**Kick-off: bench decade resistance box**

Teaching and calibration laboratories need a passive resistor that students can set by hand. They use it in bridges, as a meter multiplier and for checking instruments. We will build a four-decade resistance box, 100 a year.

**Electrical**
- 0 to 99,990 ohm in steps of 10 ohm as one resistor. The four decades must also serve as separate resistors in one circuit, for instance as the arms of a bridge.
- Each step within 0.1 %.
- Up to 24 V DC, and up to 0.2 W in any one step, with no resistance element more than 20 K above the room.
- One hand movement sets one digit.

**Use and care**
- Switching contacts tarnish in teaching rooms. Staff must be able to clean them from outside, without tools.
- The laboratories' leads end in spades for 5 mm studs or in bare wire up to 2.5 mm thick.
- Rooms are at 10 to 35 °C and 30 to 75 % humidity through the year.

**Size and strength**
- No more than 400 mm long, 150 mm deep and 190 mm high, controls included, to fit the apparatus shelves.
- No more than 5 kg, so that one person can carry it with a second instrument.
- A setting control takes a 100 N push and a 50 N sideways knock. A terminal takes a 100 N sideways pull.
- No opening in the case may pass a rod thicker than 5 mm. A 50 N push on any cover over an opening must not bring it against anything inside.

**Cost**
- Works cost of no more than 450 euros a box, with all special tooling paid off over the first 200 boxes.

Processes and suppliers are open. Please come back with a layout, the main sizes, a making route for each piece, and a plain list of what is met, missed or still to be tested.

**Design reasoning**

### What the numbers ask for

Nine equal steps of 10,000, 1,000, 100 and 10 ohm add up to 99,990 ohm. At 0.2 W a 10 ohm step carries √(0.2/10) = 141 mA. A 10,000 ohm step never reaches 0.2 W, because 24 V gives only 24²/10,000 = 0.06 W.

An error of 0.1 % on 10 ohm is 10 milliohm, so contact resistance matters. At 90,000 ohm, leakage matters: the leakage path must stay above 1,000 × 90,000 ohm = 90 megohm.

### Choosing the contact and the layout

| Question | Chosen | Alternative | Why it loses |
|---|---|---|---|
| Setting a digit | One taper plug in a ring of ten sockets | Rotary switch under the panel | Its contacts cannot be cleaned without opening the box |
| Coils in a decade | Nine equal, in a chain | Four unequal, added by several plugs | One movement no longer sets a digit |
| Dials | Four in a row, 83 mm pitch | Two rows of two | Two 74 mm dials fill 148 of the 150 mm depth, which leaves no room for walls beside their coils |
| Terminals | Two posts for each decade | Five shared posts | Neighbouring decades share a node, so they are not separate resistors |

Eight posts have a price: three neighbouring pairs must be linked to get the full range. Three brass links, 83 − 37 = 46 mm between centres, come fitted under the clamp nuts. The user takes them off to have four separate resistors.

Students could not read a setting from bare dials. Figures 4.5 mm high are therefore cut into the panel and filled with white paint: a digit for each socket, and the ohms of one step in front of each dial. The blocks stand 10 mm above the panel, so 0, 1 and 9 sit 11 mm behind them and can be seen over them from 45°.

### A socket that locks and wipes clean

Each dial is 74 mm across. Ten outer segments face an inner ring across a 1.2 mm gap, with 1 mm slits between neighbours. Each conical socket lies half in a segment and half in the ring.

The taper is 1:10 on diameter, 4.5 mm at the mouth. Its half angle of 2.9° lies well below brass's friction angle of about 11°, so the plug holds without a spring. It enters 8 mm into a 12 mm block, leaving 4 mm of socket under the tip. The taper is therefore the only stop.

With friction of 0.2, a 100 N push presses each side with 100/(2 × (0.05 + 0.2)) = 200 N. Screws alone would have to hold that by friction, so the blocks stand in a groove 2 mm deep. A segment bears on the outer wall at 200/44 mm² = 4.5 MPa.

The ring is in three sectors, for three, three and four sockets. Each can be pressed against the groove's inner wall. A one-piece ring would need play to drop in, and a plug could shift it. The cost is a brass strap and six screw joints a dial.

The wedge force acts about 7 mm above the wall's reaction and tries to tip the blocks. On a sector the lever to a screw is 4.5 mm, so the push adds at most 200 × 7/4.5 = 310 N to the screw, or 35 MPa in M4.

### One rod does three jobs

An M4 brass rod, 95 mm long, is screwed and soldered into each segment. It clamps the segment, carries its current and, at digits 1 to 9, holds a coil. Bought studding does this without special parts, which serves the cost aim.

Coils join the rods at their lower tips, and the incoming lead also meets rod 0 there. Every digit therefore has exactly one rod in its path, about 0.066 × 0.095/8.8 = 0.7 milliohm, and the steps do not drift apart.

Wave washers under the nuts and ring screws follow the panel as it creeps.

### Keeping the coils cool

Each winding is 49 mm long and 10.4 mm across, a surface of 1,600 mm². At 0.2 W and 10 W/m²K it rises 0.2/(0.0016 × 10) = 12.5 K. Copper-manganese-nickel wire of 0.05, 0.1, 0.2 and 0.4 mm gives the four values; 10 ohm takes 10 × 0.126/0.43 = 2.9 m. The wire is doubled and wound as a pair to cancel most of its inductance.

Its ends are soldered to two pins in the bobbin. Stout 0.8 mm links run on to the rods, so a knock does not pull on fine wire.

Air passes through a 248 × 36 mm slot in the front wall. The steel screen behind it has 4 mm square holes and stands 5 mm from the nearest bobbin.

### A wooden case that moves with the seasons

The walls are 11 mm walnut with finger joints. Each corner has 23 glue faces of 11 × 11 mm, 2,780 mm² in all, against 1,190 mm² of end grain in a butt joint.

The bottom swells across its grain by about 114 mm × 0.27 % × 8 points of moisture = 2.5 mm between its screw rows. It is not glued, and both rows stand in slots with 2 mm of travel, which allow 2 × 1 = ±2 mm. Slots of 1.5 mm at the back screws alone would allow ±0.75 mm, against a swing of ±1.2 mm from mid humidity. The bottom must go on near mid humidity, because the full 2.5 mm to one side would still be too much.

The panel is 10 mm phenolic laminate. It insulates, so posts and rods need no bushes.

### Making 100 a year

The tooling clause rules out moulds and dies, so everything special is cut from stock.

| Piece | Material | Process | What it asks of the shape |
|---|---|---|---|
| Walls, bottom | Walnut | Sawn, routed, drilled | Grain lengthwise; notches wider than the cutter |
| Panel | Phenolic laminate | Routed, drilled, figures filled with white paint | Grooves, figures and holes from one side |
| Segments, sectors | Brass C360 | Milled, tapped | Blind holes with drill room beyond the thread |
| Strap | Brass C260 | Cut from 0.5 mm sheet | Flat |
| Post links | Brass C260 | Cut from 1 mm sheet | Flat |
| Bobbins | Phenolic laminate | Turned, drilled | Stout flanges |
| Plug heads | Phenolic laminate | Turned, spot-faced, drilled | 2 mm of wall beside the hole |
| Plug shanks, posts, clamp nuts | Brass C360 | Turned | Thread reliefs on the posts |
| Screen | Steel DC01 | Turret-punched, painted | Webs wider than the sheet is thick |

Studding, screws, nuts, washers, solder pins and wire are bought.

The sockets are milled after the blocks are mounted, through segment and sector in one pass. Cut separately, the halves would carry every position error into the contact. A run-out hole 2 mm deep in the panel clears the cutter.

### Assembly

1. Fix the screen to the front wall, glue the walls and, with the walnut settled near 50 % humidity, screw on the bottom, each screw in the middle of its slot.
2. Solder rods into segments. Fix sectors and straps to the panel, then the segments.
3. Mill, deburr and lap the sockets; clear every chip.
4. Fit the posts, then the wound bobbins. Solder links and leads, and trim each coil.
5. Lower the panel onto the case and drive its ten screws. Fit post links, clamp nuts and plugs.

### Check against the brief

| Target | Verdict |
|---|---|
| 0 to 99,990 ohm as one resistor | Met: three brass links between neighbouring posts come fitted; without them the box is only four separate decades |
| Four separate resistors | Met, with the links taken off |
| 0.1 % a step | To be tested from 10 to 35 °C, with leakage in damp air. At about 20 ppm/K, a coil trimmed at 20 °C drifts (15 + 12.5) × 0.002 % = 0.055 % in the hottest room at 0.2 W |
| 24 V | Met: below the 60 V DC touch limit for dry rooms, with 1 mm slits between blocks; I rate the bare contacts at 30 V. But 24 V on a single 10 ohm step would give 58 W, so each decade's current limit must be marked on the panel; the model has no such marks yet |
| 0.2 W, 20 K | One coil 12.5 K by sum, and 15.6 K at the 0.25 W I rate it for; nine loaded together to be tested |
| One movement a digit | Met; the circuit is open while the plug is out |
| Contacts cleaned from outside | Met: sockets open upward to a twisted cloth |
| 5 mm spade, 2.5 mm wire | Met: M5 posts, with 5 mm of thread engaged at 3 mm open, or 4 mm over a link |
| Room humidity | Bottom met by sum: ±1.2 mm against ±2 mm in its slots. It must go on near mid humidity, or it may split or strain the case |
| 400 × 150 × 190 mm | Met: 360 × 132 × 168 mm, plugs seated |
| 5 kg | Estimated 4.3 kg; to be weighed |
| 100 N push on a plug | Stresses low, 4.5 MPa on the groove wall and 35 MPa added in a ring screw; whether blocks stay put after the panel creeps is to be tested |
| 50 N knock on a plug | Shank 50 × 30/8.9 = 168 MPa at the mouth, against a yield of about 250; hold of the head and the blocks to be tested |
| 100 N pull on a terminal | Stud 100 × 12.5/5.8 = 216 MPa at its relief, with a link and a 2.5 mm wire under the nut, against the same yield of about 250. Tension from tightening the nut comes on top and must be added to the sum before release; to be tested |
| 5 mm rod | Met: the holes pass 4 mm |
| 50 N on the screen | About 1.4 mm of bend against a 5 mm gap; to be tested |
| 450 euros | Not costed; served by bought studding and no moulds. Parts, labour and a 200th of the special tooling must be added up before release |

Weak spots remain. The ring screws are dry joints in the measuring path, two in parallel on each sector; their resistance must be measured against the 10 milliohm. Milling sockets on a whole mounted dial is untried, so a trial dial has to be cut first. A plug at 0 can hide its own figure from a seat in front, though 9 and 1 stay in sight.

design.py (build123d, millimetres) builds the pieces and their assembly, and ends with product, the parts list, where each made piece names the folder of its shop programs. Its other words: bodies: what moves as one, the first standing still; joins: how the copies of a body hold; joints: a tree, each at 0 in the pose drawn; after: joints that move first; loose: taken away before the rest moves; stops: copies that meet at the end of a range; cables: drawn only; order: each copy with the way it comes from, and how far; show: about six seconds of the product at work; comes_out: pulls right out; in_place: wound, tied or threaded where it sits; yearly: how many are made in a year; spec: the ratings, loads, sizes and flows of such a product; turn: leaves its place by turning.

FILE: design.py
"""Four-decade plug resistance box: 0 to 9 times 10,000, 1,000, 100 and 10 ohm.

Each decade has its own two posts. Three links join neighbouring posts for
0 to 99,990 ohm in steps of 10. With the links off, the decades are separate.
In each decade the current runs: left post, lead, rod 0, n coils, rod n,
segment n, plug, ring sector, ring screws, strap, lead, right post.
"""
from math import pi

from build123d import *


# Panel and case
PANEL_L, PANEL_W, PANEL_T = 360, 132, 10
PANEL_CORNER, PANEL_EDGE, OVERHANG = 3, 0.5, 3.5
CASE_L, CASE_W = PANEL_L - 2 * OVERHANG, PANEL_W - 2 * OVERHANG
WALL_T, WALL_H = 11, 108
WALL_X, WALL_Y = (CASE_L - WALL_T) / 2, (CASE_W - WALL_T) / 2
FINGERS, GLUE_PLAY = 24, 0.1
FINGER = WALL_H / FINGERS
NOTCH = FINGER + GLUE_PLAY
LONG_NOTCHES = [(i + 0.5) * FINGER for i in range(0, FINGERS, 2)]
END_NOTCHES = [z + FINGER for z in LONG_NOTCHES]
BOTTOM_T, BOTTOM_LIP = 10, 1.5
BOTTOM_L, BOTTOM_W = CASE_L + 2 * BOTTOM_LIP, CASE_W + 2 * BOTTOM_LIP
UNDER = BOTTOM_T + WALL_H
TOP = UNDER + PANEL_T

# Case screws; the bottom is screwed to the long walls only
SCREW_D, SCREW_L, SCREW_HEAD, SCREW_DOME, SCREW_SLOT = 3.5, 30, 6.5, 0.9, 0.8
SCREW_HOLE, SCREW_PILOT, PILOT_DEPTH = 3.8, 2.5, 23
BOTTOM_SINK = 1.5  # keeps the heads off the bench
BOTTOM_SLOT = 2  # the bottom is not glued, and all its screws stand in slots, so that it can swell and shrink
LONG_SCREWS, END_SCREWS = (-138, 0, 138), (-42, 42)
BOTTOM_SCREWS = [(x, y) for y in (-WALL_Y, WALL_Y) for x in LONG_SCREWS]
PANEL_SCREWS = BOTTOM_SCREWS + [(x, y) for x in (WALL_X, -WALL_X) for y in END_SCREWS]

# Vent and screen
VENT_L, VENT_H, VENT_BEVEL, VENT_Z = 248, 36, 3, WALL_H / 2
MESH_HOLE, MESH_PITCH, MESH_COLUMNS, MESH_ROWS = 4, 9, 28, 5
SCREEN_L, SCREEN_H, SCREEN_T = 274, 62, 1
TACK_D, TACK_L, TACK_HEAD = 2.2, 6.5, (4.2, 1.8)  # small screws behind the wall
TACK_HOLE, TACK_PILOT, TACK_DEPTH, TACK_MARGIN = 2.5, 1.6, 7, 8

# Dials
DECADES, DIGITS, DIAL_PITCH, DIAL_Y = 4, 10, 83, -7.5
DIAL_D, BORE_D, BLOCK_T, BLOCK_EDGE = 74, 26, 12, 0.2
GROOVE, RUN_OUT = 2, 2  # depths of the panel's ring groove for each dial, and of the hole under each socket
DIAL_Z = TOP - GROOVE
DIAL_TOP = DIAL_Z + BLOCK_T
SOCKET_R, SOCKET_D, TAPER = 24.5, 4.5, 1 / 10
RING_GAP, SLIT = 1.2, 1
RING_RADII = (BORE_D / 2, SOCKET_R - RING_GAP / 2)
SEGMENT_RADII = (SOCKET_R + RING_GAP / 2, DIAL_D / 2)
STEP, ZERO_ANGLE = 360 / DIGITS, 90  # digit 0 is at the back, and the digits run clockwise
SHORT, LONG = 3, 4  # sockets in a ring sector
SHORT_AT, LONG_AT = (1, 8), (4.5,)  # the digit at each sector's middle

# Fastening of the contacts
M4, M5 = 4, 5
PITCH = {M4: 0.7, M5: 0.8}
NUT = {M4: (7, 3.2), M5: (8, 4.7)}  # ISO 4032: across flats, height
WASHER = {M4: (4.3, 9, 0.8), M5: (5.3, 10, 1)}  # ISO 7089: bore, outside, thickness
WAVE_T = 0.5  # DIN 137 wave washers, drawn down flat: they keep each clamp tight when the laminate creeps
M4_HOLE, M4_DEPTH, M4_DRILLED, M4_MOUTH = 4.5, 8.1, 9.2, 4.6
ROD_R, ROD_L, ROD_IN, ROD_CHAMFER = 30.5, 95, 7, 0.5
RING_SCREW_R, RING_SCREW_L, RING_SCREW_HEAD = 17.5, 16, (8, 3.1)
STRAP_W, STRAP_T, STRAP_EYE = 10, 0.5, 40
TAIL_W, EYE_D, LEAD_D = 4, 2, 1.6
# Heights of the lower faces in each stack under the panel
WASHER_Z = {d: UNDER - WASHER[d][2] for d in WASHER}
WAVE_Z = {d: WASHER_Z[d] - WAVE_T for d in WASHER}
NUT_Z = {d: WAVE_Z[d] - NUT[d][1] for d in NUT}
STRAP_Z = WAVE_Z[M4] - STRAP_T  # right under the screws' heads, and clear of the panel

# Coils
BOBBIN_L, BOBBIN_D, BOBBIN_CORE, FLANGE_T = 65, 15, 9, 3
HUB_D, HUB_L = 7.5, 5  # keeps the nut and its spanner clear of the pins
PIN_D, PIN_L, PIN_HOLE, PIN_R = 1, 10, 0.95, 5.6  # two solder pins through the lower flange
COIL_PINS = [(0, side * PIN_R) for side in (-1, 1)]
PIN_Z = HUB_L + (FLANGE_T - PIN_L) / 2
WINDING_L, WINDING_T, LINK_D = 49, 0.7, 0.8
WINDING_Z = BOBBIN_L - FLANGE_T - WINDING_L
BOBBIN_Z = NUT_Z[M4] - WAVE_T - BOBBIN_L
SOLDER_Z = DIAL_Z + ROD_IN - ROD_L + 2
WIRES = {10000: 0.05, 1000: 0.1, 100: 0.2, 10: 0.4}  # ohms a coil: wire diameter, from the left
RESISTIVITY = 0.43  # CuMn12Ni, ohm mm2/m
OVER_LENGTH = 1.1  # the wire is cut long, and each coil is trimmed to its value

# Plugs
PLUG_IN, SHANK_D, TIP_CHAMFER = 8, 4.8, 0.3
TAPER_UP = (SHANK_D - SOCKET_D) / TAPER
HEAD_D, HEAD_T, HEAD_EDGE, HEAD_Z = 17, 8, 2, 21.5
SEAT_D, SEAT_DROP, HEAD_BORE, HEAD_DRILLED = 5, 7.5, 4, 11
SPIGOT_D, SPIGOT_L, SPIGOT_CHAMFER = 4.08, 10, 0.5  # knurled and pressed into the head
SHOULDER_Z = HEAD_Z - SEAT_DROP

# Binding posts
POST_Y, POST_SPAN, POST_D, POST_H, POST_EDGE = 43, 37, 10, 9, 0.4
CLAMP_D, CLAMP_H, CLAMP_RIM, CLAMP_CONE = 13.5, 9, 3, 1
STUD_L, THREAD_CHAMFER = 8.5, 0.5
STEM_L, POST_RELIEF = 19, (3.9, 1.6)
SPILL_D, SPILL_L = 3, 4  # the lead is soldered round this plain end of the stem
POST_HOLE, NECK_D, NECK_L = 6, 6.08, 7  # the knurled neck keys the post in the panel
POST_LINK_L, POST_LINK_T, POST_LINK_HOLE = DIAL_PITCH - POST_SPAN, 1, 5.5  # length between centres

# Figures cut into the panel: a digit for each socket, and the ohms of one step in front of each dial
FIGURE_AT = [(0, 50.5), (27, 40), (38.5, 13), (38.5, -13), (25, -33.5), (0, -40.5)]  # 0 to 5, from the dial's middle
FIGURE_AT += [(-x, y) for x, y in FIGURE_AT[4:0:-1]]  # 6 to 9 mirror 4 to 1
OHMS_Y, FIGURE_PITCH = -58, 3.5
CUT_L, CUT_W, CUT_DEPTH = 0.8, 0.5, 0.3  # short straight cuts that do not meet; length between centres
CUTS = {"a": (0, 2), "b": (1, 1), "c": (1, -1), "d": (0, -2), "e": (-1, -1), "f": (-1, 1), "g": (0, 0)}
DIGIT_CUTS = ("abcdef", "bc", "abdeg", "abcdg", "bcfg", "acdfg", "acdefg", "abc", "abcdefg", "abcdfg")

DIAL_XS = [(i - (DECADES - 1) / 2) * DIAL_PITCH for i in range(DECADES)]
POSTS = [(x + side * POST_SPAN / 2, POST_Y) for x in DIAL_XS for side in (-1, 1)]
POST_LINK_XS = [x + DIAL_PITCH / 2 for x in DIAL_XS[:-1]]
# All clamp nuts but the first and the last stand on a link
CLAMPS = [(x, y, TOP + POST_H + (POST_LINK_T if 0 < i < len(POSTS) - 1 else 0)) for i, (x, y) in enumerate(POSTS)]
FIGURES = [(digit, x + dx, DIAL_Y + dy) for x in DIAL_XS for digit, (dx, dy) in enumerate(FIGURE_AT)]
FIGURES += [(int(figure), x + (i - (len(str(ohms)) - 1) / 2) * FIGURE_PITCH, OHMS_Y)
            for ohms, x in zip(WIRES, DIAL_XS) for i, figure in enumerate(str(ohms))]
TACKS = [(i * DIAL_PITCH, side * (VENT_H / 2 + TACK_MARGIN)) for side in (-1, 1) for i in (-1, 0, 1)]
TACKS += [(side * (VENT_L / 2 + TACK_MARGIN), 0) for side in (-1, 1)]
RING_DIGITS = sorted(mid + side * (sockets - 1) / 2 for side in (-1, 1)
                     for sockets, mids in ((SHORT, SHORT_AT), (LONG, LONG_AT)) for mid in mids)
TAIL_DIGIT = 0.5  # the strap's tail passes between rods 0 and 1
UP = (Align.CENTER, Align.CENTER, Align.MIN)
DOWN = (Align.CENTER, Align.CENTER, Align.MAX)


def angle_of(digit):
    return ZERO_ANGLE - digit * STEP


def polar(radius, angle):
    return tuple(Vector(radius, 0).rotate(Axis.Z, angle))[:2]


def on_dial(x, digit, radius=0, z=0):
    """A place on the dial at x, with its own +x pointing outward at the digit."""
    return Pos(x, DIAL_Y, z) * Rot(0, 0, angle_of(digit)) * Pos(radius, 0, 0)


def on_dials(digits, radius=0, z=0):
    return [on_dial(x, digit, radius, z) for x in DIAL_XS for digit in digits]


def socket_angles(sockets):
    return [(i - (sockets - 1) / 2) * STEP for i in range(sockets)]


def sector_screws(sockets):
    return [polar(RING_SCREW_R, socket_angles(sockets)[i]) for i in (0, -1)]


def make_panel():
    with BuildPart() as panel:
        with BuildSketch():
            RectangleRounded(PANEL_L, PANEL_W, PANEL_CORNER)
        extrude(amount=-PANEL_T)
        chamfer(panel.edges().group_by(Axis.Z)[-1], PANEL_EDGE)
        with Locations(PANEL_SCREWS):
            CounterSinkHole(SCREW_HOLE / 2, SCREW_HEAD / 2, counter_sink_angle=90)
        # The segments are set against the groove's outer wall and the sectors against its inner one,
        # which take the plug's wedge force and keep the blocks from turning
        with BuildSketch(), Locations([(x, DIAL_Y) for x in DIAL_XS]):
            Circle(DIAL_D / 2)
            Circle(BORE_D / 2, mode=Mode.SUBTRACT)
        extrude(amount=-GROOVE, mode=Mode.SUBTRACT)
        with Locations(on_dials(range(DIGITS), ROD_R) + on_dials(RING_DIGITS, RING_SCREW_R)):
            Hole(M4_HOLE / 2)
        with Locations(on_dials(range(DIGITS), SOCKET_R)):
            Hole(M4_HOLE / 2, GROOVE + RUN_OUT)
        with Locations(POSTS):
            Hole(POST_HOLE / 2)
        with BuildSketch():
            for cuts, turn in (("adg", 0), ("bcef", 90)):
                with Locations([(x + CUTS[cut][0], y + CUTS[cut][1])
                                for digit, x, y in FIGURES for cut in DIGIT_CUTS[digit] if cut in cuts]):
                    SlotCenterToCenter(CUT_L, CUT_W, rotation=turn)
        extrude(amount=-CUT_DEPTH, mode=Mode.SUBTRACT)
    return panel.part


def wall(length, notches, top_screws, bottom_screws):
    """A board on its long edge, with box-joint fingers at both ends."""
    with BuildPart() as board:
        Box(length, WALL_T, WALL_H, align=UP)
        with Locations([(side * length / 2, 0, z) for side in (-1, 1) for z in notches]):
            Box(2 * WALL_T, WALL_T, NOTCH, mode=Mode.SUBTRACT)
        with Locations([(x, 0, WALL_H) for x in top_screws] + [(x, 0, PILOT_DEPTH) for x in bottom_screws]):
            Cylinder(SCREW_PILOT / 2, PILOT_DEPTH, align=DOWN, mode=Mode.SUBTRACT)
    return board.part


def make_end_wall():
    return wall(CASE_W, END_NOTCHES, END_SCREWS, ())


def make_back_wall():  # plain
    return wall(CASE_L, LONG_NOTCHES, LONG_SCREWS, LONG_SCREWS)


def make_front_wall():
    outside = Plane((0, -WALL_T / 2, VENT_Z), x_dir=(1, 0, 0), z_dir=(0, -1, 0))
    inside = Plane((0, WALL_T / 2, VENT_Z), x_dir=(1, 0, 0), z_dir=(0, 1, 0))
    with BuildPart() as front:
        add(make_back_wall())
        with BuildSketch(outside):
            SlotOverall(VENT_L, VENT_H)
        extrude(amount=-WALL_T, mode=Mode.SUBTRACT)
        chamfer(front.faces().sort_by(Axis.Y)[0].inner_wires()[0].edges(), VENT_BEVEL)
        with Locations(inside), Locations(TACKS):
            Hole(TACK_PILOT / 2, TACK_DEPTH)
    return front.part


def make_bottom():
    with BuildPart() as bottom:
        Box(BOTTOM_L, BOTTOM_W, BOTTOM_T, align=UP)
        chamfer(bottom.edges().group_by(Axis.Z)[-1], BOTTOM_LIP)
        with BuildSketch(), Locations(BOTTOM_SCREWS):
            SlotCenterToCenter(BOTTOM_SLOT, SCREW_HOLE, rotation=90)
        extrude(amount=BOTTOM_T, mode=Mode.SUBTRACT)
        mouths = bottom.faces().sort_by(Axis.Z)[0].inner_wires().edges()
        chamfer(mouths, (SCREW_HEAD - SCREW_HOLE) / 2 + BOTTOM_SINK)
    return bottom.part


def make_screen():
    with BuildPart() as screen:
        with BuildSketch():
            Rectangle(SCREEN_L, SCREEN_H)
            for fewer in (0, 1):
                with GridLocations(MESH_PITCH, MESH_PITCH, MESH_COLUMNS - fewer, MESH_ROWS - fewer):
                    Rectangle(MESH_HOLE, MESH_HOLE, rotation=45, mode=Mode.SUBTRACT)
            with Locations(TACKS):
                Circle(TACK_HOLE / 2, mode=Mode.SUBTRACT)
        extrude(amount=SCREEN_T)
    return screen.part


def ring_slice(inner, outer, sockets):
    """A slice of a ring, centred on +x, between two slits."""
    span = sockets * STEP
    with BuildPart() as block:
        with BuildSketch(Plane.XZ.rotated((0, 0, -span / 2))), Locations((inner, 0)):
            Rectangle(outer - inner, BLOCK_T, align=Align.MIN)
        revolve(revolution_arc=span)
        with Locations(Rot(0, 0, -span / 2), Rot(0, 0, span / 2)):
            Box(DIAL_D, SLIT, BLOCK_T, align=(Align.MIN, Align.CENTER, Align.MIN), mode=Mode.SUBTRACT)
    return block.part


def contact(radii, sockets, screws):
    """A contact block with blind M4 holes below. Its half of each socket is cut after it is mounted."""
    with BuildPart() as block:
        add(ring_slice(*radii, sockets))
        chamfer(block.edges().group_by(Axis.Z)[-1], BLOCK_EDGE)
        with Locations([polar(SOCKET_R, a) for a in socket_angles(sockets)]):
            Cone((SOCKET_D - TAPER * BLOCK_T) / 2, SOCKET_D / 2, BLOCK_T, align=UP, mode=Mode.SUBTRACT)
        with Locations(screws):
            Cylinder(M4 / 2, M4_DEPTH, align=UP, mode=Mode.SUBTRACT)
            Cylinder((M4 - PITCH[M4]) / 2, M4_DRILLED, align=UP, mode=Mode.SUBTRACT)
            Cone(M4_MOUTH / 2, 0, M4_MOUTH / 2, align=UP, mode=Mode.SUBTRACT)
    return block.part


def make_segment():
    return contact(SEGMENT_RADII, 1, [(ROD_R, 0)])


def make_short_sector():
    return contact(RING_RADII, SHORT, sector_screws(SHORT))


def make_long_sector():
    return contact(RING_RADII, LONG, sector_screws(LONG))


def make_strap():  # makes one conductor of the three ring sectors
    eye = polar(STRAP_EYE, angle_of(TAIL_DIGIT))
    with BuildPart() as strap:
        with BuildSketch():
            Circle(RING_SCREW_R + STRAP_W / 2)
            SlotCenterPoint(Vector(eye) / 2, eye, TAIL_W)
            Circle(RING_SCREW_R - STRAP_W / 2, mode=Mode.SUBTRACT)
            with Locations([polar(RING_SCREW_R, angle_of(digit)) for digit in RING_DIGITS]):
                Circle(M4_HOLE / 2, mode=Mode.SUBTRACT)
            with Locations(eye):
                Circle(EYE_D / 2, mode=Mode.SUBTRACT)
        extrude(amount=STRAP_T)
    return strap.part


def make_rod():  # DIN 976 studding, M4 from end to end
    with BuildPart() as rod:
        Cylinder(M4 / 2, ROD_L, align=DOWN)
        chamfer(rod.edges().filter_by(GeomType.CIRCLE), ROD_CHAMFER)
    return rod.part


def make_bobbin():
    with BuildPart() as bobbin:
        for d, length in ((HUB_D, BOBBIN_L), (BOBBIN_CORE, BOBBIN_L - HUB_L)):
            with BuildSketch(Plane.XY.offset(BOBBIN_L)):
                Circle(d / 2)
            extrude(amount=-length)
        with Locations((0, 0, HUB_L), (0, 0, BOBBIN_L - FLANGE_T)):
            Cylinder(BOBBIN_D / 2, FLANGE_T, align=UP)
        Hole(M4_HOLE / 2)
        with Locations(COIL_PINS):
            Cylinder(PIN_HOLE / 2, HUB_L + FLANGE_T, align=UP, mode=Mode.SUBTRACT)
    return bobbin.part


def make_winding():  # the wire is doubled, wound as a pair and shellacked
    with BuildPart() as winding:
        with BuildSketch(Plane.XY.offset(WINDING_Z)):
            Circle(BOBBIN_CORE / 2 + WINDING_T)
            Circle(BOBBIN_CORE / 2, mode=Mode.SUBTRACT)
        extrude(amount=WINDING_L)
    return winding.part


def make_plug_shank():
    """The origin is where the self-locking 1:10 taper meets the socket's mouth."""
    with BuildPart() as shank:
        with Locations((0, 0, -PLUG_IN)):
            Cone((SOCKET_D - TAPER * PLUG_IN) / 2, SHANK_D / 2, PLUG_IN + TAPER_UP, align=UP)
        for d, length in ((SHANK_D, SHOULDER_Z - TAPER_UP), (SPIGOT_D, SPIGOT_L)):
            with BuildSketch(shank.faces().sort_by(Axis.Z)[-1]):
                Circle(d / 2)
            extrude(amount=length)
        chamfer(shank.edges().sort_by(Axis.Z)[0], TIP_CHAMFER)
        chamfer(shank.edges().sort_by(Axis.Z)[-1], SPIGOT_CHAMFER)
    return shank.part


def make_plug_head():
    """An upright disc about y, drilled from below."""
    with BuildPart() as head:
        with BuildSketch(Plane.XZ):
            Circle(HEAD_D / 2)
        extrude(amount=HEAD_T / 2, both=True)
        fillet(head.edges().filter_by(GeomType.CIRCLE), HEAD_EDGE)
        with Locations((0, 0, -SEAT_DROP)):
            Cylinder(SEAT_D / 2, HEAD_D / 2, align=DOWN, mode=Mode.SUBTRACT)
            Cylinder(HEAD_BORE / 2, HEAD_DRILLED, align=UP, mode=Mode.SUBTRACT)
    return head.part


def make_post():
    """The origin is the shoulder that bears on the panel."""
    relief_d, relief_l = POST_RELIEF
    steps = ((POST_D, 0, POST_H), (M5, POST_H + relief_l, POST_H + STUD_L),
             (NECK_D, -NECK_L, 0), (M5, -STEM_L, -NECK_L - relief_l),
             (relief_d, -NECK_L - relief_l, POST_H + relief_l), (SPILL_D, -STEM_L - SPILL_L, -STEM_L))
    with BuildPart() as post:
        for d, low, high in steps:
            with BuildSketch(Plane.XY.offset(low)):
                Circle(d / 2)
            extrude(amount=high - low)
        for z, size in ((POST_H + STUD_L, THREAD_CHAMFER), (POST_H, POST_EDGE),
                        (-NECK_L, THREAD_CHAMFER), (-STEM_L, THREAD_CHAMFER)):
            rims = post.edges().filter_by(GeomType.CIRCLE).filter_by_position(Axis.Z, z - 0.1, z + 0.1)
            chamfer(rims.sort_by(SortBy.RADIUS)[-1], size)
    return post.part


def make_post_link():  # joins two neighbouring decades, and comes off with the clamp nuts
    with BuildPart() as link:
        with BuildSketch():
            SlotCenterToCenter(POST_LINK_L, POST_D)
            with Locations((-POST_LINK_L / 2, 0), (POST_LINK_L / 2, 0)):
                Circle(POST_LINK_HOLE / 2, mode=Mode.SUBTRACT)
        extrude(amount=POST_LINK_T)
    return link.part


def make_clamp_nut():  # the rim is knurled on the lathe and drawn plain
    rim_z = CLAMP_H - CLAMP_RIM
    with BuildPart() as clamp:
        with BuildSketch(Plane.XZ) as section:
            Polygon((M5 / 2, 0), (POST_D / 2, 0), (POST_D / 2, rim_z - CLAMP_CONE), (CLAMP_D / 2, rim_z),
                    (CLAMP_D / 2, CLAMP_H), (M5 / 2, CLAMP_H), align=None)
            corners = section.vertices().group_by(Axis.Y)
            chamfer(corners[-1] + corners[0].sort_by(Axis.X)[-1:], POST_EDGE)
        revolve()
    return clamp.part


def make_case_screw():
    """DIN 95 wood screw: slotted, raised countersunk head."""
    r, head = SCREW_D / 2, SCREW_HEAD / 2
    with BuildPart() as screw:
        with BuildSketch(Plane.XZ):
            with BuildLine():
                Polyline((0, SCREW_DOME), (0, -SCREW_L), (r / 10, -SCREW_L), (r, SCREW_D - SCREW_L), (r, r - head), (head, 0))
                TangentArc((0, SCREW_DOME), (head, 0), tangent=(1, 0))
            make_face()
        revolve()
        with Locations((0, 0, SCREW_DOME)):
            Box(SCREW_SLOT, SCREW_HEAD, 2 * SCREW_SLOT, align=DOWN, mode=Mode.SUBTRACT)
    return screw.part


def make_pan_screw(d, length, head_d, head_h):  # drawn without its cross recess
    with BuildPart() as screw:
        Cylinder(head_d / 2, head_h, align=UP)
        chamfer(screw.edges().sort_by(Axis.Z)[-1], head_h / 2)
        Cylinder(d / 2, length, align=DOWN)
    return screw.part


def make_nut(d):
    flats, height = NUT[d]
    with BuildPart() as nut:
        with BuildSketch():
            RegularPolygon(flats / 2, 6, major_radius=False)
            Circle(d / 2, mode=Mode.SUBTRACT)
        extrude(amount=height)
    return nut.part

def make_washer(d, thickness):
    bore, outside, _ = WASHER[d]
    with BuildPart() as washer:
        Cylinder(outside / 2, thickness, align=UP)
        Hole(bore / 2)
    return washer.part


def make_coil_pin():
    with BuildPart() as pin:
        Cylinder(PIN_D / 2, PIN_L, align=UP)
        chamfer(pin.edges().filter_by(GeomType.CIRCLE), PIN_D / 10)
    return pin.part


if __name__ == "__main__":
    end_wall, segment, short_sector, long_sector = make_end_wall(), make_segment(), make_short_sector(), make_long_sector()
    strap, rod, bobbin, winding = make_strap(), make_rod(), make_bobbin(), make_winding()
    shank, head, post, clamp_nut = make_plug_shank(), make_plug_head(), make_post(), make_clamp_nut()
    nut, washer, wave = make_nut(M4), make_washer(M4, WASHER[M4][2]), make_washer(M4, WAVE_T)
    post_nut, post_washer, post_wave = make_nut(M5), make_washer(M5, WASHER[M5][2]), make_washer(M5, WAVE_T)
    case_screw, coil_pin, post_link = make_case_screw(), make_coil_pin(), make_post_link()
    ring_screw, screen_screw = make_pan_screw(M4, RING_SCREW_L, *RING_SCREW_HEAD), make_pan_screw(TACK_D, TACK_L, *TACK_HEAD)
    digits, wound = range(DIGITS), range(1, DIGITS)
    coils = {ohms: [on_dial(x, digit, ROD_R, BOBBIN_Z) for digit in wound] for ohms, x in zip(WIRES, DIAL_XS)}
    plugs = [Pos(x, DIAL_Y + SOCKET_R, DIAL_TOP) for x in DIAL_XS]
    behind_vent = Pos(0, WALL_T / 2 - WALL_Y, BOTTOM_T + VENT_Z) * Rot(-90, 0, 0)

    assembly = Compound(children=[
        Location() * make_bottom(),  # Bottom-1
        Pos(0, -WALL_Y, BOTTOM_T) * make_front_wall(),  # Front wall-1
        Pos(0, WALL_Y, BOTTOM_T) * make_back_wall(),  # Back wall-1
        *[Pos(x, 0, BOTTOM_T) * Rot(0, 0, 90) * end_wall for x in (-WALL_X, WALL_X)],  # End wall
        *[Pos(x, y, BOTTOM_SINK) * Rot(180, 0, 0) * case_screw for x, y in BOTTOM_SCREWS],  # Bottom screw
        behind_vent * make_screen(),  # Screen-1
        *[behind_vent * Pos(x, y, SCREEN_T) * screen_screw for x, y in TACKS],  # Screen screw
        Pos(0, 0, TOP) * make_panel(),  # Panel-1
        *[Pos(x, y, TOP) * case_screw for x, y in PANEL_SCREWS],  # Panel screw
        *[place * segment for place in on_dials(digits, z=DIAL_Z)],  # Segment
        *[place * short_sector for place in on_dials(SHORT_AT, z=DIAL_Z)],  # Short sector
        *[place * long_sector for place in on_dials(LONG_AT, z=DIAL_Z)],  # Long sector
        *[place * washer for place in on_dials(RING_DIGITS, RING_SCREW_R, WASHER_Z[M4])],  # Ring washer
        *[place * wave for place in on_dials(RING_DIGITS, RING_SCREW_R, WAVE_Z[M4])],  # Ring wave washer
        *[Pos(x, DIAL_Y, STRAP_Z) * strap for x in DIAL_XS],  # Ring strap
        *[place * Rot(180, 0, 0) * ring_screw for place in on_dials(RING_DIGITS, RING_SCREW_R, STRAP_Z)],  # Ring screw
        *[place * rod for place in on_dials(digits, ROD_R, DIAL_Z + ROD_IN)],  # Rod
        *[place * washer for place in on_dials(digits, ROD_R, WASHER_Z[M4])],  # Rod washer
        *[place * wave for place in on_dials(digits, ROD_R, WAVE_Z[M4])],  # Rod wave washer
        *[place * nut for place in on_dials(digits, ROD_R, NUT_Z[M4])],  # Rod nut
        *[place * wave for place in on_dials(wound, ROD_R, BOBBIN_Z + BOBBIN_L)],  # Bobbin wave washer
        *[place * bobbin for place in on_dials(wound, ROD_R, BOBBIN_Z)],  # Bobbin
        *[place * Pos(at) * coil_pin for place in on_dials(wound, ROD_R, BOBBIN_Z + PIN_Z) for at in COIL_PINS],  # Coil pin
        *[place * nut for place in on_dials(wound, ROD_R, BOBBIN_Z - NUT[M4][1])],  # Bobbin nut
        *[place * winding for place in coils[10000]],  # Winding 10000 ohm
        *[place * winding for place in coils[1000]],  # Winding 1000 ohm
        *[place * winding for place in coils[100]],  # Winding 100 ohm
        *[place * winding for place in coils[10]],  # Winding 10 ohm
        *[Pos(x, y, TOP) * post for x, y in POSTS],  # Binding post
        *[Pos(x, POST_Y, TOP + POST_H) * post_link for x in POST_LINK_XS],  # Post link
        *[Pos(x, y, z) * clamp_nut for x, y, z in CLAMPS],  # Clamp nut
        *[Pos(x, y, WASHER_Z[M5]) * post_washer for x, y in POSTS],  # Post washer
        *[Pos(x, y, WAVE_Z[M5]) * post_wave for x, y in POSTS],  # Post wave washer
        *[Pos(x, y, NUT_Z[M5]) * post_nut for x, y in POSTS],  # Post nut
        *[place * shank for place in plugs],  # Plug shank
        *[place * Pos(0, 0, HEAD_Z) * head for place in plugs],  # Plug head
    ])


def cable(d, finish, *stations):
    """A wire through stations: (place, point, direction), the last two in the place's own axes."""
    through = []
    for place, point, direction in stations:
        axis = Axis(point, direction).located(place)
        through.append(["frame", list(axis.position), list(axis.direction)])
    return {"d": d, "finish": finish, "through": through}


def coil_ends(x, digit, wire_d):
    """The resistance wire ends on the two pins, inside the flange and under the shellac.
    From their outer ends, tinned copper links are soldered to the tips of the coil's own rod and of the one before."""
    coil, wires = on_dial(x, digit, ROD_R, BOBBIN_Z), []
    for side, rod in ((-1, digit), (1, digit - 1)):
        wires += [cable(wire_d, "copper", (coil, (0, side * (BOBBIN_CORE / 2 + WINDING_T), WINDING_Z + 1), (0, side, -3)),
                        (coil, (0, side * PIN_R, PIN_Z + PIN_L), (0, 0, -1))),
                  cable(LINK_D, "copper", (coil, (0, side * PIN_R, PIN_Z), (0, 0, -1)),
                        (on_dial(x, rod, ROD_R), (0, -M4 / 2, SOLDER_Z - side / 2), (0, 1, 0)))]
    return wires


def leads(x):
    """Sleeved copper, soldered from the left post's stem to rod 0, and from the strap to the right post's stem."""
    left, right = (Pos(x + side * POST_SPAN / 2, POST_Y, TOP - STEM_L - SPILL_L) for side in (-1, 1))
    return [cable(LEAD_D, "black rubber", (left, (0, 0, 0), (0, 0, -1)),
                  (on_dial(x, 0, ROD_R), (M4 / 2, 0, SOLDER_Z), (-1, 0, -1))),
            cable(LEAD_D, "black rubber", (right, (0, 0, 0), (0, 0, -1)),
                  (on_dial(x, TAIL_DIGIT, STRAP_EYE), (0, 0, STRAP_Z), (0, 0, 1)))]


def copies(name, count):
    return [f"{name}-{i + 1}" for i in range(count)]


def put(name, count, way, travel):
    return {"put": copies(name, count), "from": way, "travel": travel}


def made(folder, material, finish, *threads):
    return {"folder": folder, "material": material, "finish": finish, "threads": threads}


def thread(male, d, start, end, at=(0, 0)):
    return {"male": male, "d": d, "pitch": PITCH[d], "from": [*at, start], "to": [*at, end]}


def brass(name):
    return {"bought": name, "material": "brass", "finish": "brass"}


ABOVE, BELOW, BEHIND = [0, 0, 1], [0, 0, -1], [0, 1, 0]
CONTACTS, COILS, RING_SCREWS = DECADES * DIGITS, DECADES * (DIGITS - 1), DECADES * len(RING_DIGITS)
PINS = {i: [f"Coil pin-{2 * i - k}" for k in (1, 0)] for i in range(1, COILS + 1)}
WINDINGS = [copy for ohms in WIRES for copy in copies(f"Winding {ohms} ohm", DIGITS - 1)]
PLUG_NUMBERS, POST_NUMBERS = range(1, DECADES + 1), range(1, len(POSTS) + 1)
LIFT, SHOW_DIGITS = 20, (3, 5, 2, 7)
CASE_SCREW = {"bought": f"DIN 95 slotted wood screw {SCREW_D}x{SCREW_L}", "material": "brass", "finish": "nickel",
              "threads": [{"male": True, "d": SCREW_D, "pitch": -1.6, "from": [0, 0, -PANEL_T], "to": [0, 0, -SCREW_L]}]}

product = {
    "name": "Four-decade plug resistance box",
    "yearly": 100,
    "pieces": {
        "Bottom": made("bottom", "walnut", "walnut"),
        "Front wall": made("front_wall", "walnut", "walnut"),
        "Back wall": made("back_wall", "walnut", "walnut"),
        "End wall": made("end_wall", "walnut", "walnut"),
        "Screen": made("screen", "steel DC01", "#343636 paint"),
        "Panel": made("panel", "phenolic laminate", "#2b2a27 plastic"),
        "Segment": made("segment", "brass C360", "brass", thread(False, M4, 0, M4_DEPTH, (ROD_R, 0))),
        "Short sector": made("short_sector", "brass C360", "brass", *[thread(False, M4, 0, M4_DEPTH, at) for at in sector_screws(SHORT)]),
        "Long sector": made("long_sector", "brass C360", "brass", *[thread(False, M4, 0, M4_DEPTH, at) for at in sector_screws(LONG)]),
        "Ring strap": made("strap", "brass C260", "brass"),
        "Bobbin": made("bobbin", "phenolic laminate", "#2b2a27 plastic"),
        "Binding post": made("post", "brass C360", "brass", thread(True, M5, POST_H + STUD_L, POST_H), thread(True, M5, -STEM_L, -NECK_L)),
        "Post link": made("post_link", "brass C260", "brass"),
        "Clamp nut": made("clamp_nut", "brass C360", "brass", thread(False, M5, 0, CLAMP_H)),
        "Plug shank": made("plug_shank", "brass C360", "brass"),
        "Plug head": made("plug_head", "phenolic laminate", "black plastic"),
        **{f"Winding {ohms} ohm": {"bought": f"silk-covered CuMn12Ni resistance wire {d} mm, "
                                             f"{OVER_LENGTH * ohms * pi * d * d / 4 / RESISTIVITY:.1f} m",
                                   "material": "copper alloy", "finish": "copper"} for ohms, d in WIRES.items()},
        "Panel screw": CASE_SCREW,
        "Bottom screw": CASE_SCREW,
        "Screen screw": {"bought": f"TAPPING {TACK_D}x{TACK_L}"},
        "Coil pin": brass(f"knurled solder pin {PIN_D}x{PIN_L}, tinned"),
        "Rod": brass(f"ROD M4x{ROD_L}"),
        "Ring screw": brass(f"ISO7045 M4x{RING_SCREW_L}"),
        "Ring washer": brass("ISO7089 M4"),
        "Rod washer": brass("ISO7089 M4"),
        **{f"{place} wave washer": {"bought": f"DIN137 M{d}"} for place, d in (("Ring", M4), ("Rod", M4), ("Bobbin", M4), ("Post", M5))},
        "Rod nut": brass("ISO4032 M4"),
        "Bobbin nut": brass("ISO4032 M4"),
        "Post washer": brass("ISO7089 M5"),
        "Post nut": brass("ISO4032 M5"),
    },
    "bodies": {
        "frame": ["Bottom-1", *copies("Post link", len(POST_LINK_XS))],
        **{f"plug {i}": [f"Plug shank-{i}", f"Plug head-{i}"] for i in PLUG_NUMBERS},
        **{f"clamp {i}": [f"Clamp nut-{i}"] for i in POST_NUMBERS},
    },
    "joins": [
        *[[long_wall, end_wall, "glue"] for long_wall in ("Front wall-1", "Back wall-1") for end_wall in copies("End wall", 2)],
        # Each rod is screwed into its segment and soft-soldered there, before the two go on the panel
        *[[rod, segment, "solder"] for rod, segment in zip(copies("Rod", CONTACTS), copies("Segment", CONTACTS))],
        *[[pin, f"Bobbin-{i}", "press"] for i, pins in PINS.items() for pin in pins],
        *[[copy, f"Bobbin-{i}", "linked"] for i, copy in enumerate(WINDINGS, 1)],
        *[[f"Binding post-{i}", "Panel-1", "press"] for i in POST_NUMBERS],
        *[[f"Plug shank-{i}", f"Plug head-{i}", "press"] for i in PLUG_NUMBERS],
    ],
    "joints": [
        *[{"name": f"plug {i}", "type": "turn-slide", "on": "frame", "moves": f"plug {i}", "loose": True,
           "at": [x, DIAL_Y, DIAL_TOP], "axis": ABOVE, "range": {"slide": [0, LIFT], "turn": [STEP - 360, 0]},
           "after": {f"plug {i}.slide": LIFT}}
          for i, x in enumerate(DIAL_XS, 1)],
        *[{"name": f"clamp {i}", "type": "screw", "on": "frame", "moves": f"clamp {i}", "comes_out": True,
           "at": [x, y, z], "axis": ABOVE, "pitch": PITCH[M5], "range": [0, 360 * CLAMP_H / PITCH[M5]]}
          for i, (x, y, z) in enumerate(CLAMPS, 1)],
    ],
    "stops": [{"joint": f"clamp {i}", "at": 0,
               "between": [f"Clamp nut-{i}", f"Post link-{i // 2}" if 1 < i < len(POSTS) else f"Binding post-{i}"]}
              for i in POST_NUMBERS],
    "cables": [*[wire for x in DIAL_XS for wire in leads(x)],
               *[wire for x, d in zip(DIAL_XS, WIRES.values()) for digit in range(1, DIGITS) for wire in coil_ends(x, digit, d)]],
    "order": [
        {"put": ["Front wall-1"]},
        put("Screen", 1, BEHIND, 20),
        put("Screen screw", len(TACKS), BEHIND, 20),
        put("End wall", 2, BEHIND, 30),
        put("Back wall", 1, BEHIND, 30),
        put("Bottom", 1, BELOW, 20),
        put("Bottom screw", len(BOTTOM_SCREWS), BELOW, 40),
        *[{"group": f"coil {i}", "steps": [{"put": [f"Bobbin-{i}"]}, {"put": PINS[i], "from": BELOW, "travel": 20},
                                          {"put": [copy], "in_place": "wound"}]} for i, copy in enumerate(WINDINGS, 1)],
        *[{"group": f"segment {i}", "steps": [{"put": [f"Segment-{i}"]}, {"put": [f"Rod-{i}"], "from": BELOW, "travel": 20}]}
          for i in range(1, CONTACTS + 1)],
        {"group": "panel", "steps": [
            {"put": ["Panel-1"]},
            put("Short sector", DECADES * len(SHORT_AT), ABOVE, 20),
            put("Long sector", DECADES, ABOVE, 20),
            put("Ring washer", RING_SCREWS, BELOW, 20),
            put("Ring wave washer", RING_SCREWS, BELOW, 20),
            put("Ring strap", DECADES, BELOW, 20),
            put("Ring screw", RING_SCREWS, BELOW, 30),
            {"put": [f"@segment {i + 1}" for i in range(CONTACTS)], "from": ABOVE, "travel": ROD_L},
            put("Rod washer", CONTACTS, BELOW, ROD_L),
            put("Rod wave washer", CONTACTS, BELOW, ROD_L),
            put("Rod nut", CONTACTS, BELOW, ROD_L),
            # Here the panel goes on the mill for the blocks' third set-up: each socket is cut from the solid,
            # through segment and sector in one pass, then deburred and lapped with a plug
            put("Binding post", len(POSTS), ABOVE, 30),
            put("Post washer", len(POSTS), BELOW, 20),
            put("Post wave washer", len(POSTS), BELOW, 20),
            put("Post nut", len(POSTS), BELOW, 20),
            put("Bobbin wave washer", COILS, BELOW, ROD_L),
            {"put": [f"@coil {i + 1}" for i in range(COILS)], "from": BELOW, "travel": ROD_L},
            put("Bobbin nut", COILS, BELOW, 20)]},
        {"put": ["@panel"], "from": ABOVE, "travel": ROD_L},
        put("Panel screw", len(PANEL_SCREWS), ABOVE, 50),
        put("Post link", len(POST_LINK_XS), ABOVE, 20),
        put("Clamp nut", len(POSTS), ABOVE, 20),
        *[{"group": f"plug {i}", "steps": [{"put": [f"Plug shank-{i}"]}, {"put": [f"Plug head-{i}"], "from": ABOVE, "travel": 20}]}
          for i in PLUG_NUMBERS],
        {"put": [f"@plug {i}" for i in PLUG_NUMBERS], "from": ABOVE, "travel": LIFT},
    ],
    "show": [
        {"move": {"clamp 1": 1080, "clamp 8": 1080}, "seconds": 1},
        {"move": {"clamp 1": 0, "clamp 8": 0}, "seconds": 1},
        {"move": {f"plug {i}.slide": LIFT for i in PLUG_NUMBERS}, "seconds": 1},
        {"move": {f"plug {i}.turn": -STEP * digit for i, digit in enumerate(SHOW_DIGITS, 1)}, "seconds": 2},
        {"move": {f"plug {i}.slide": 0 for i in PLUG_NUMBERS}, "seconds": 1},
    ],
    "spec": {"size": [PANEL_L, PANEL_W, DIAL_TOP + HEAD_Z + HEAD_D / 2],
             "volts": 30, "watts": 0.25,  # limits for the bare contacts and for one coil; the box has no supply
             "loads": [{"on": "Plug head-2", "newtons": 100, "way": BELOW},
                       {"on": "Plug head-3", "newtons": 50, "way": BEHIND},
                       {"on": "Clamp nut-1", "newtons": 100, "way": BEHIND},
                       {"on": "Screen-1", "newtons": 50, "way": BEHIND}]},
}
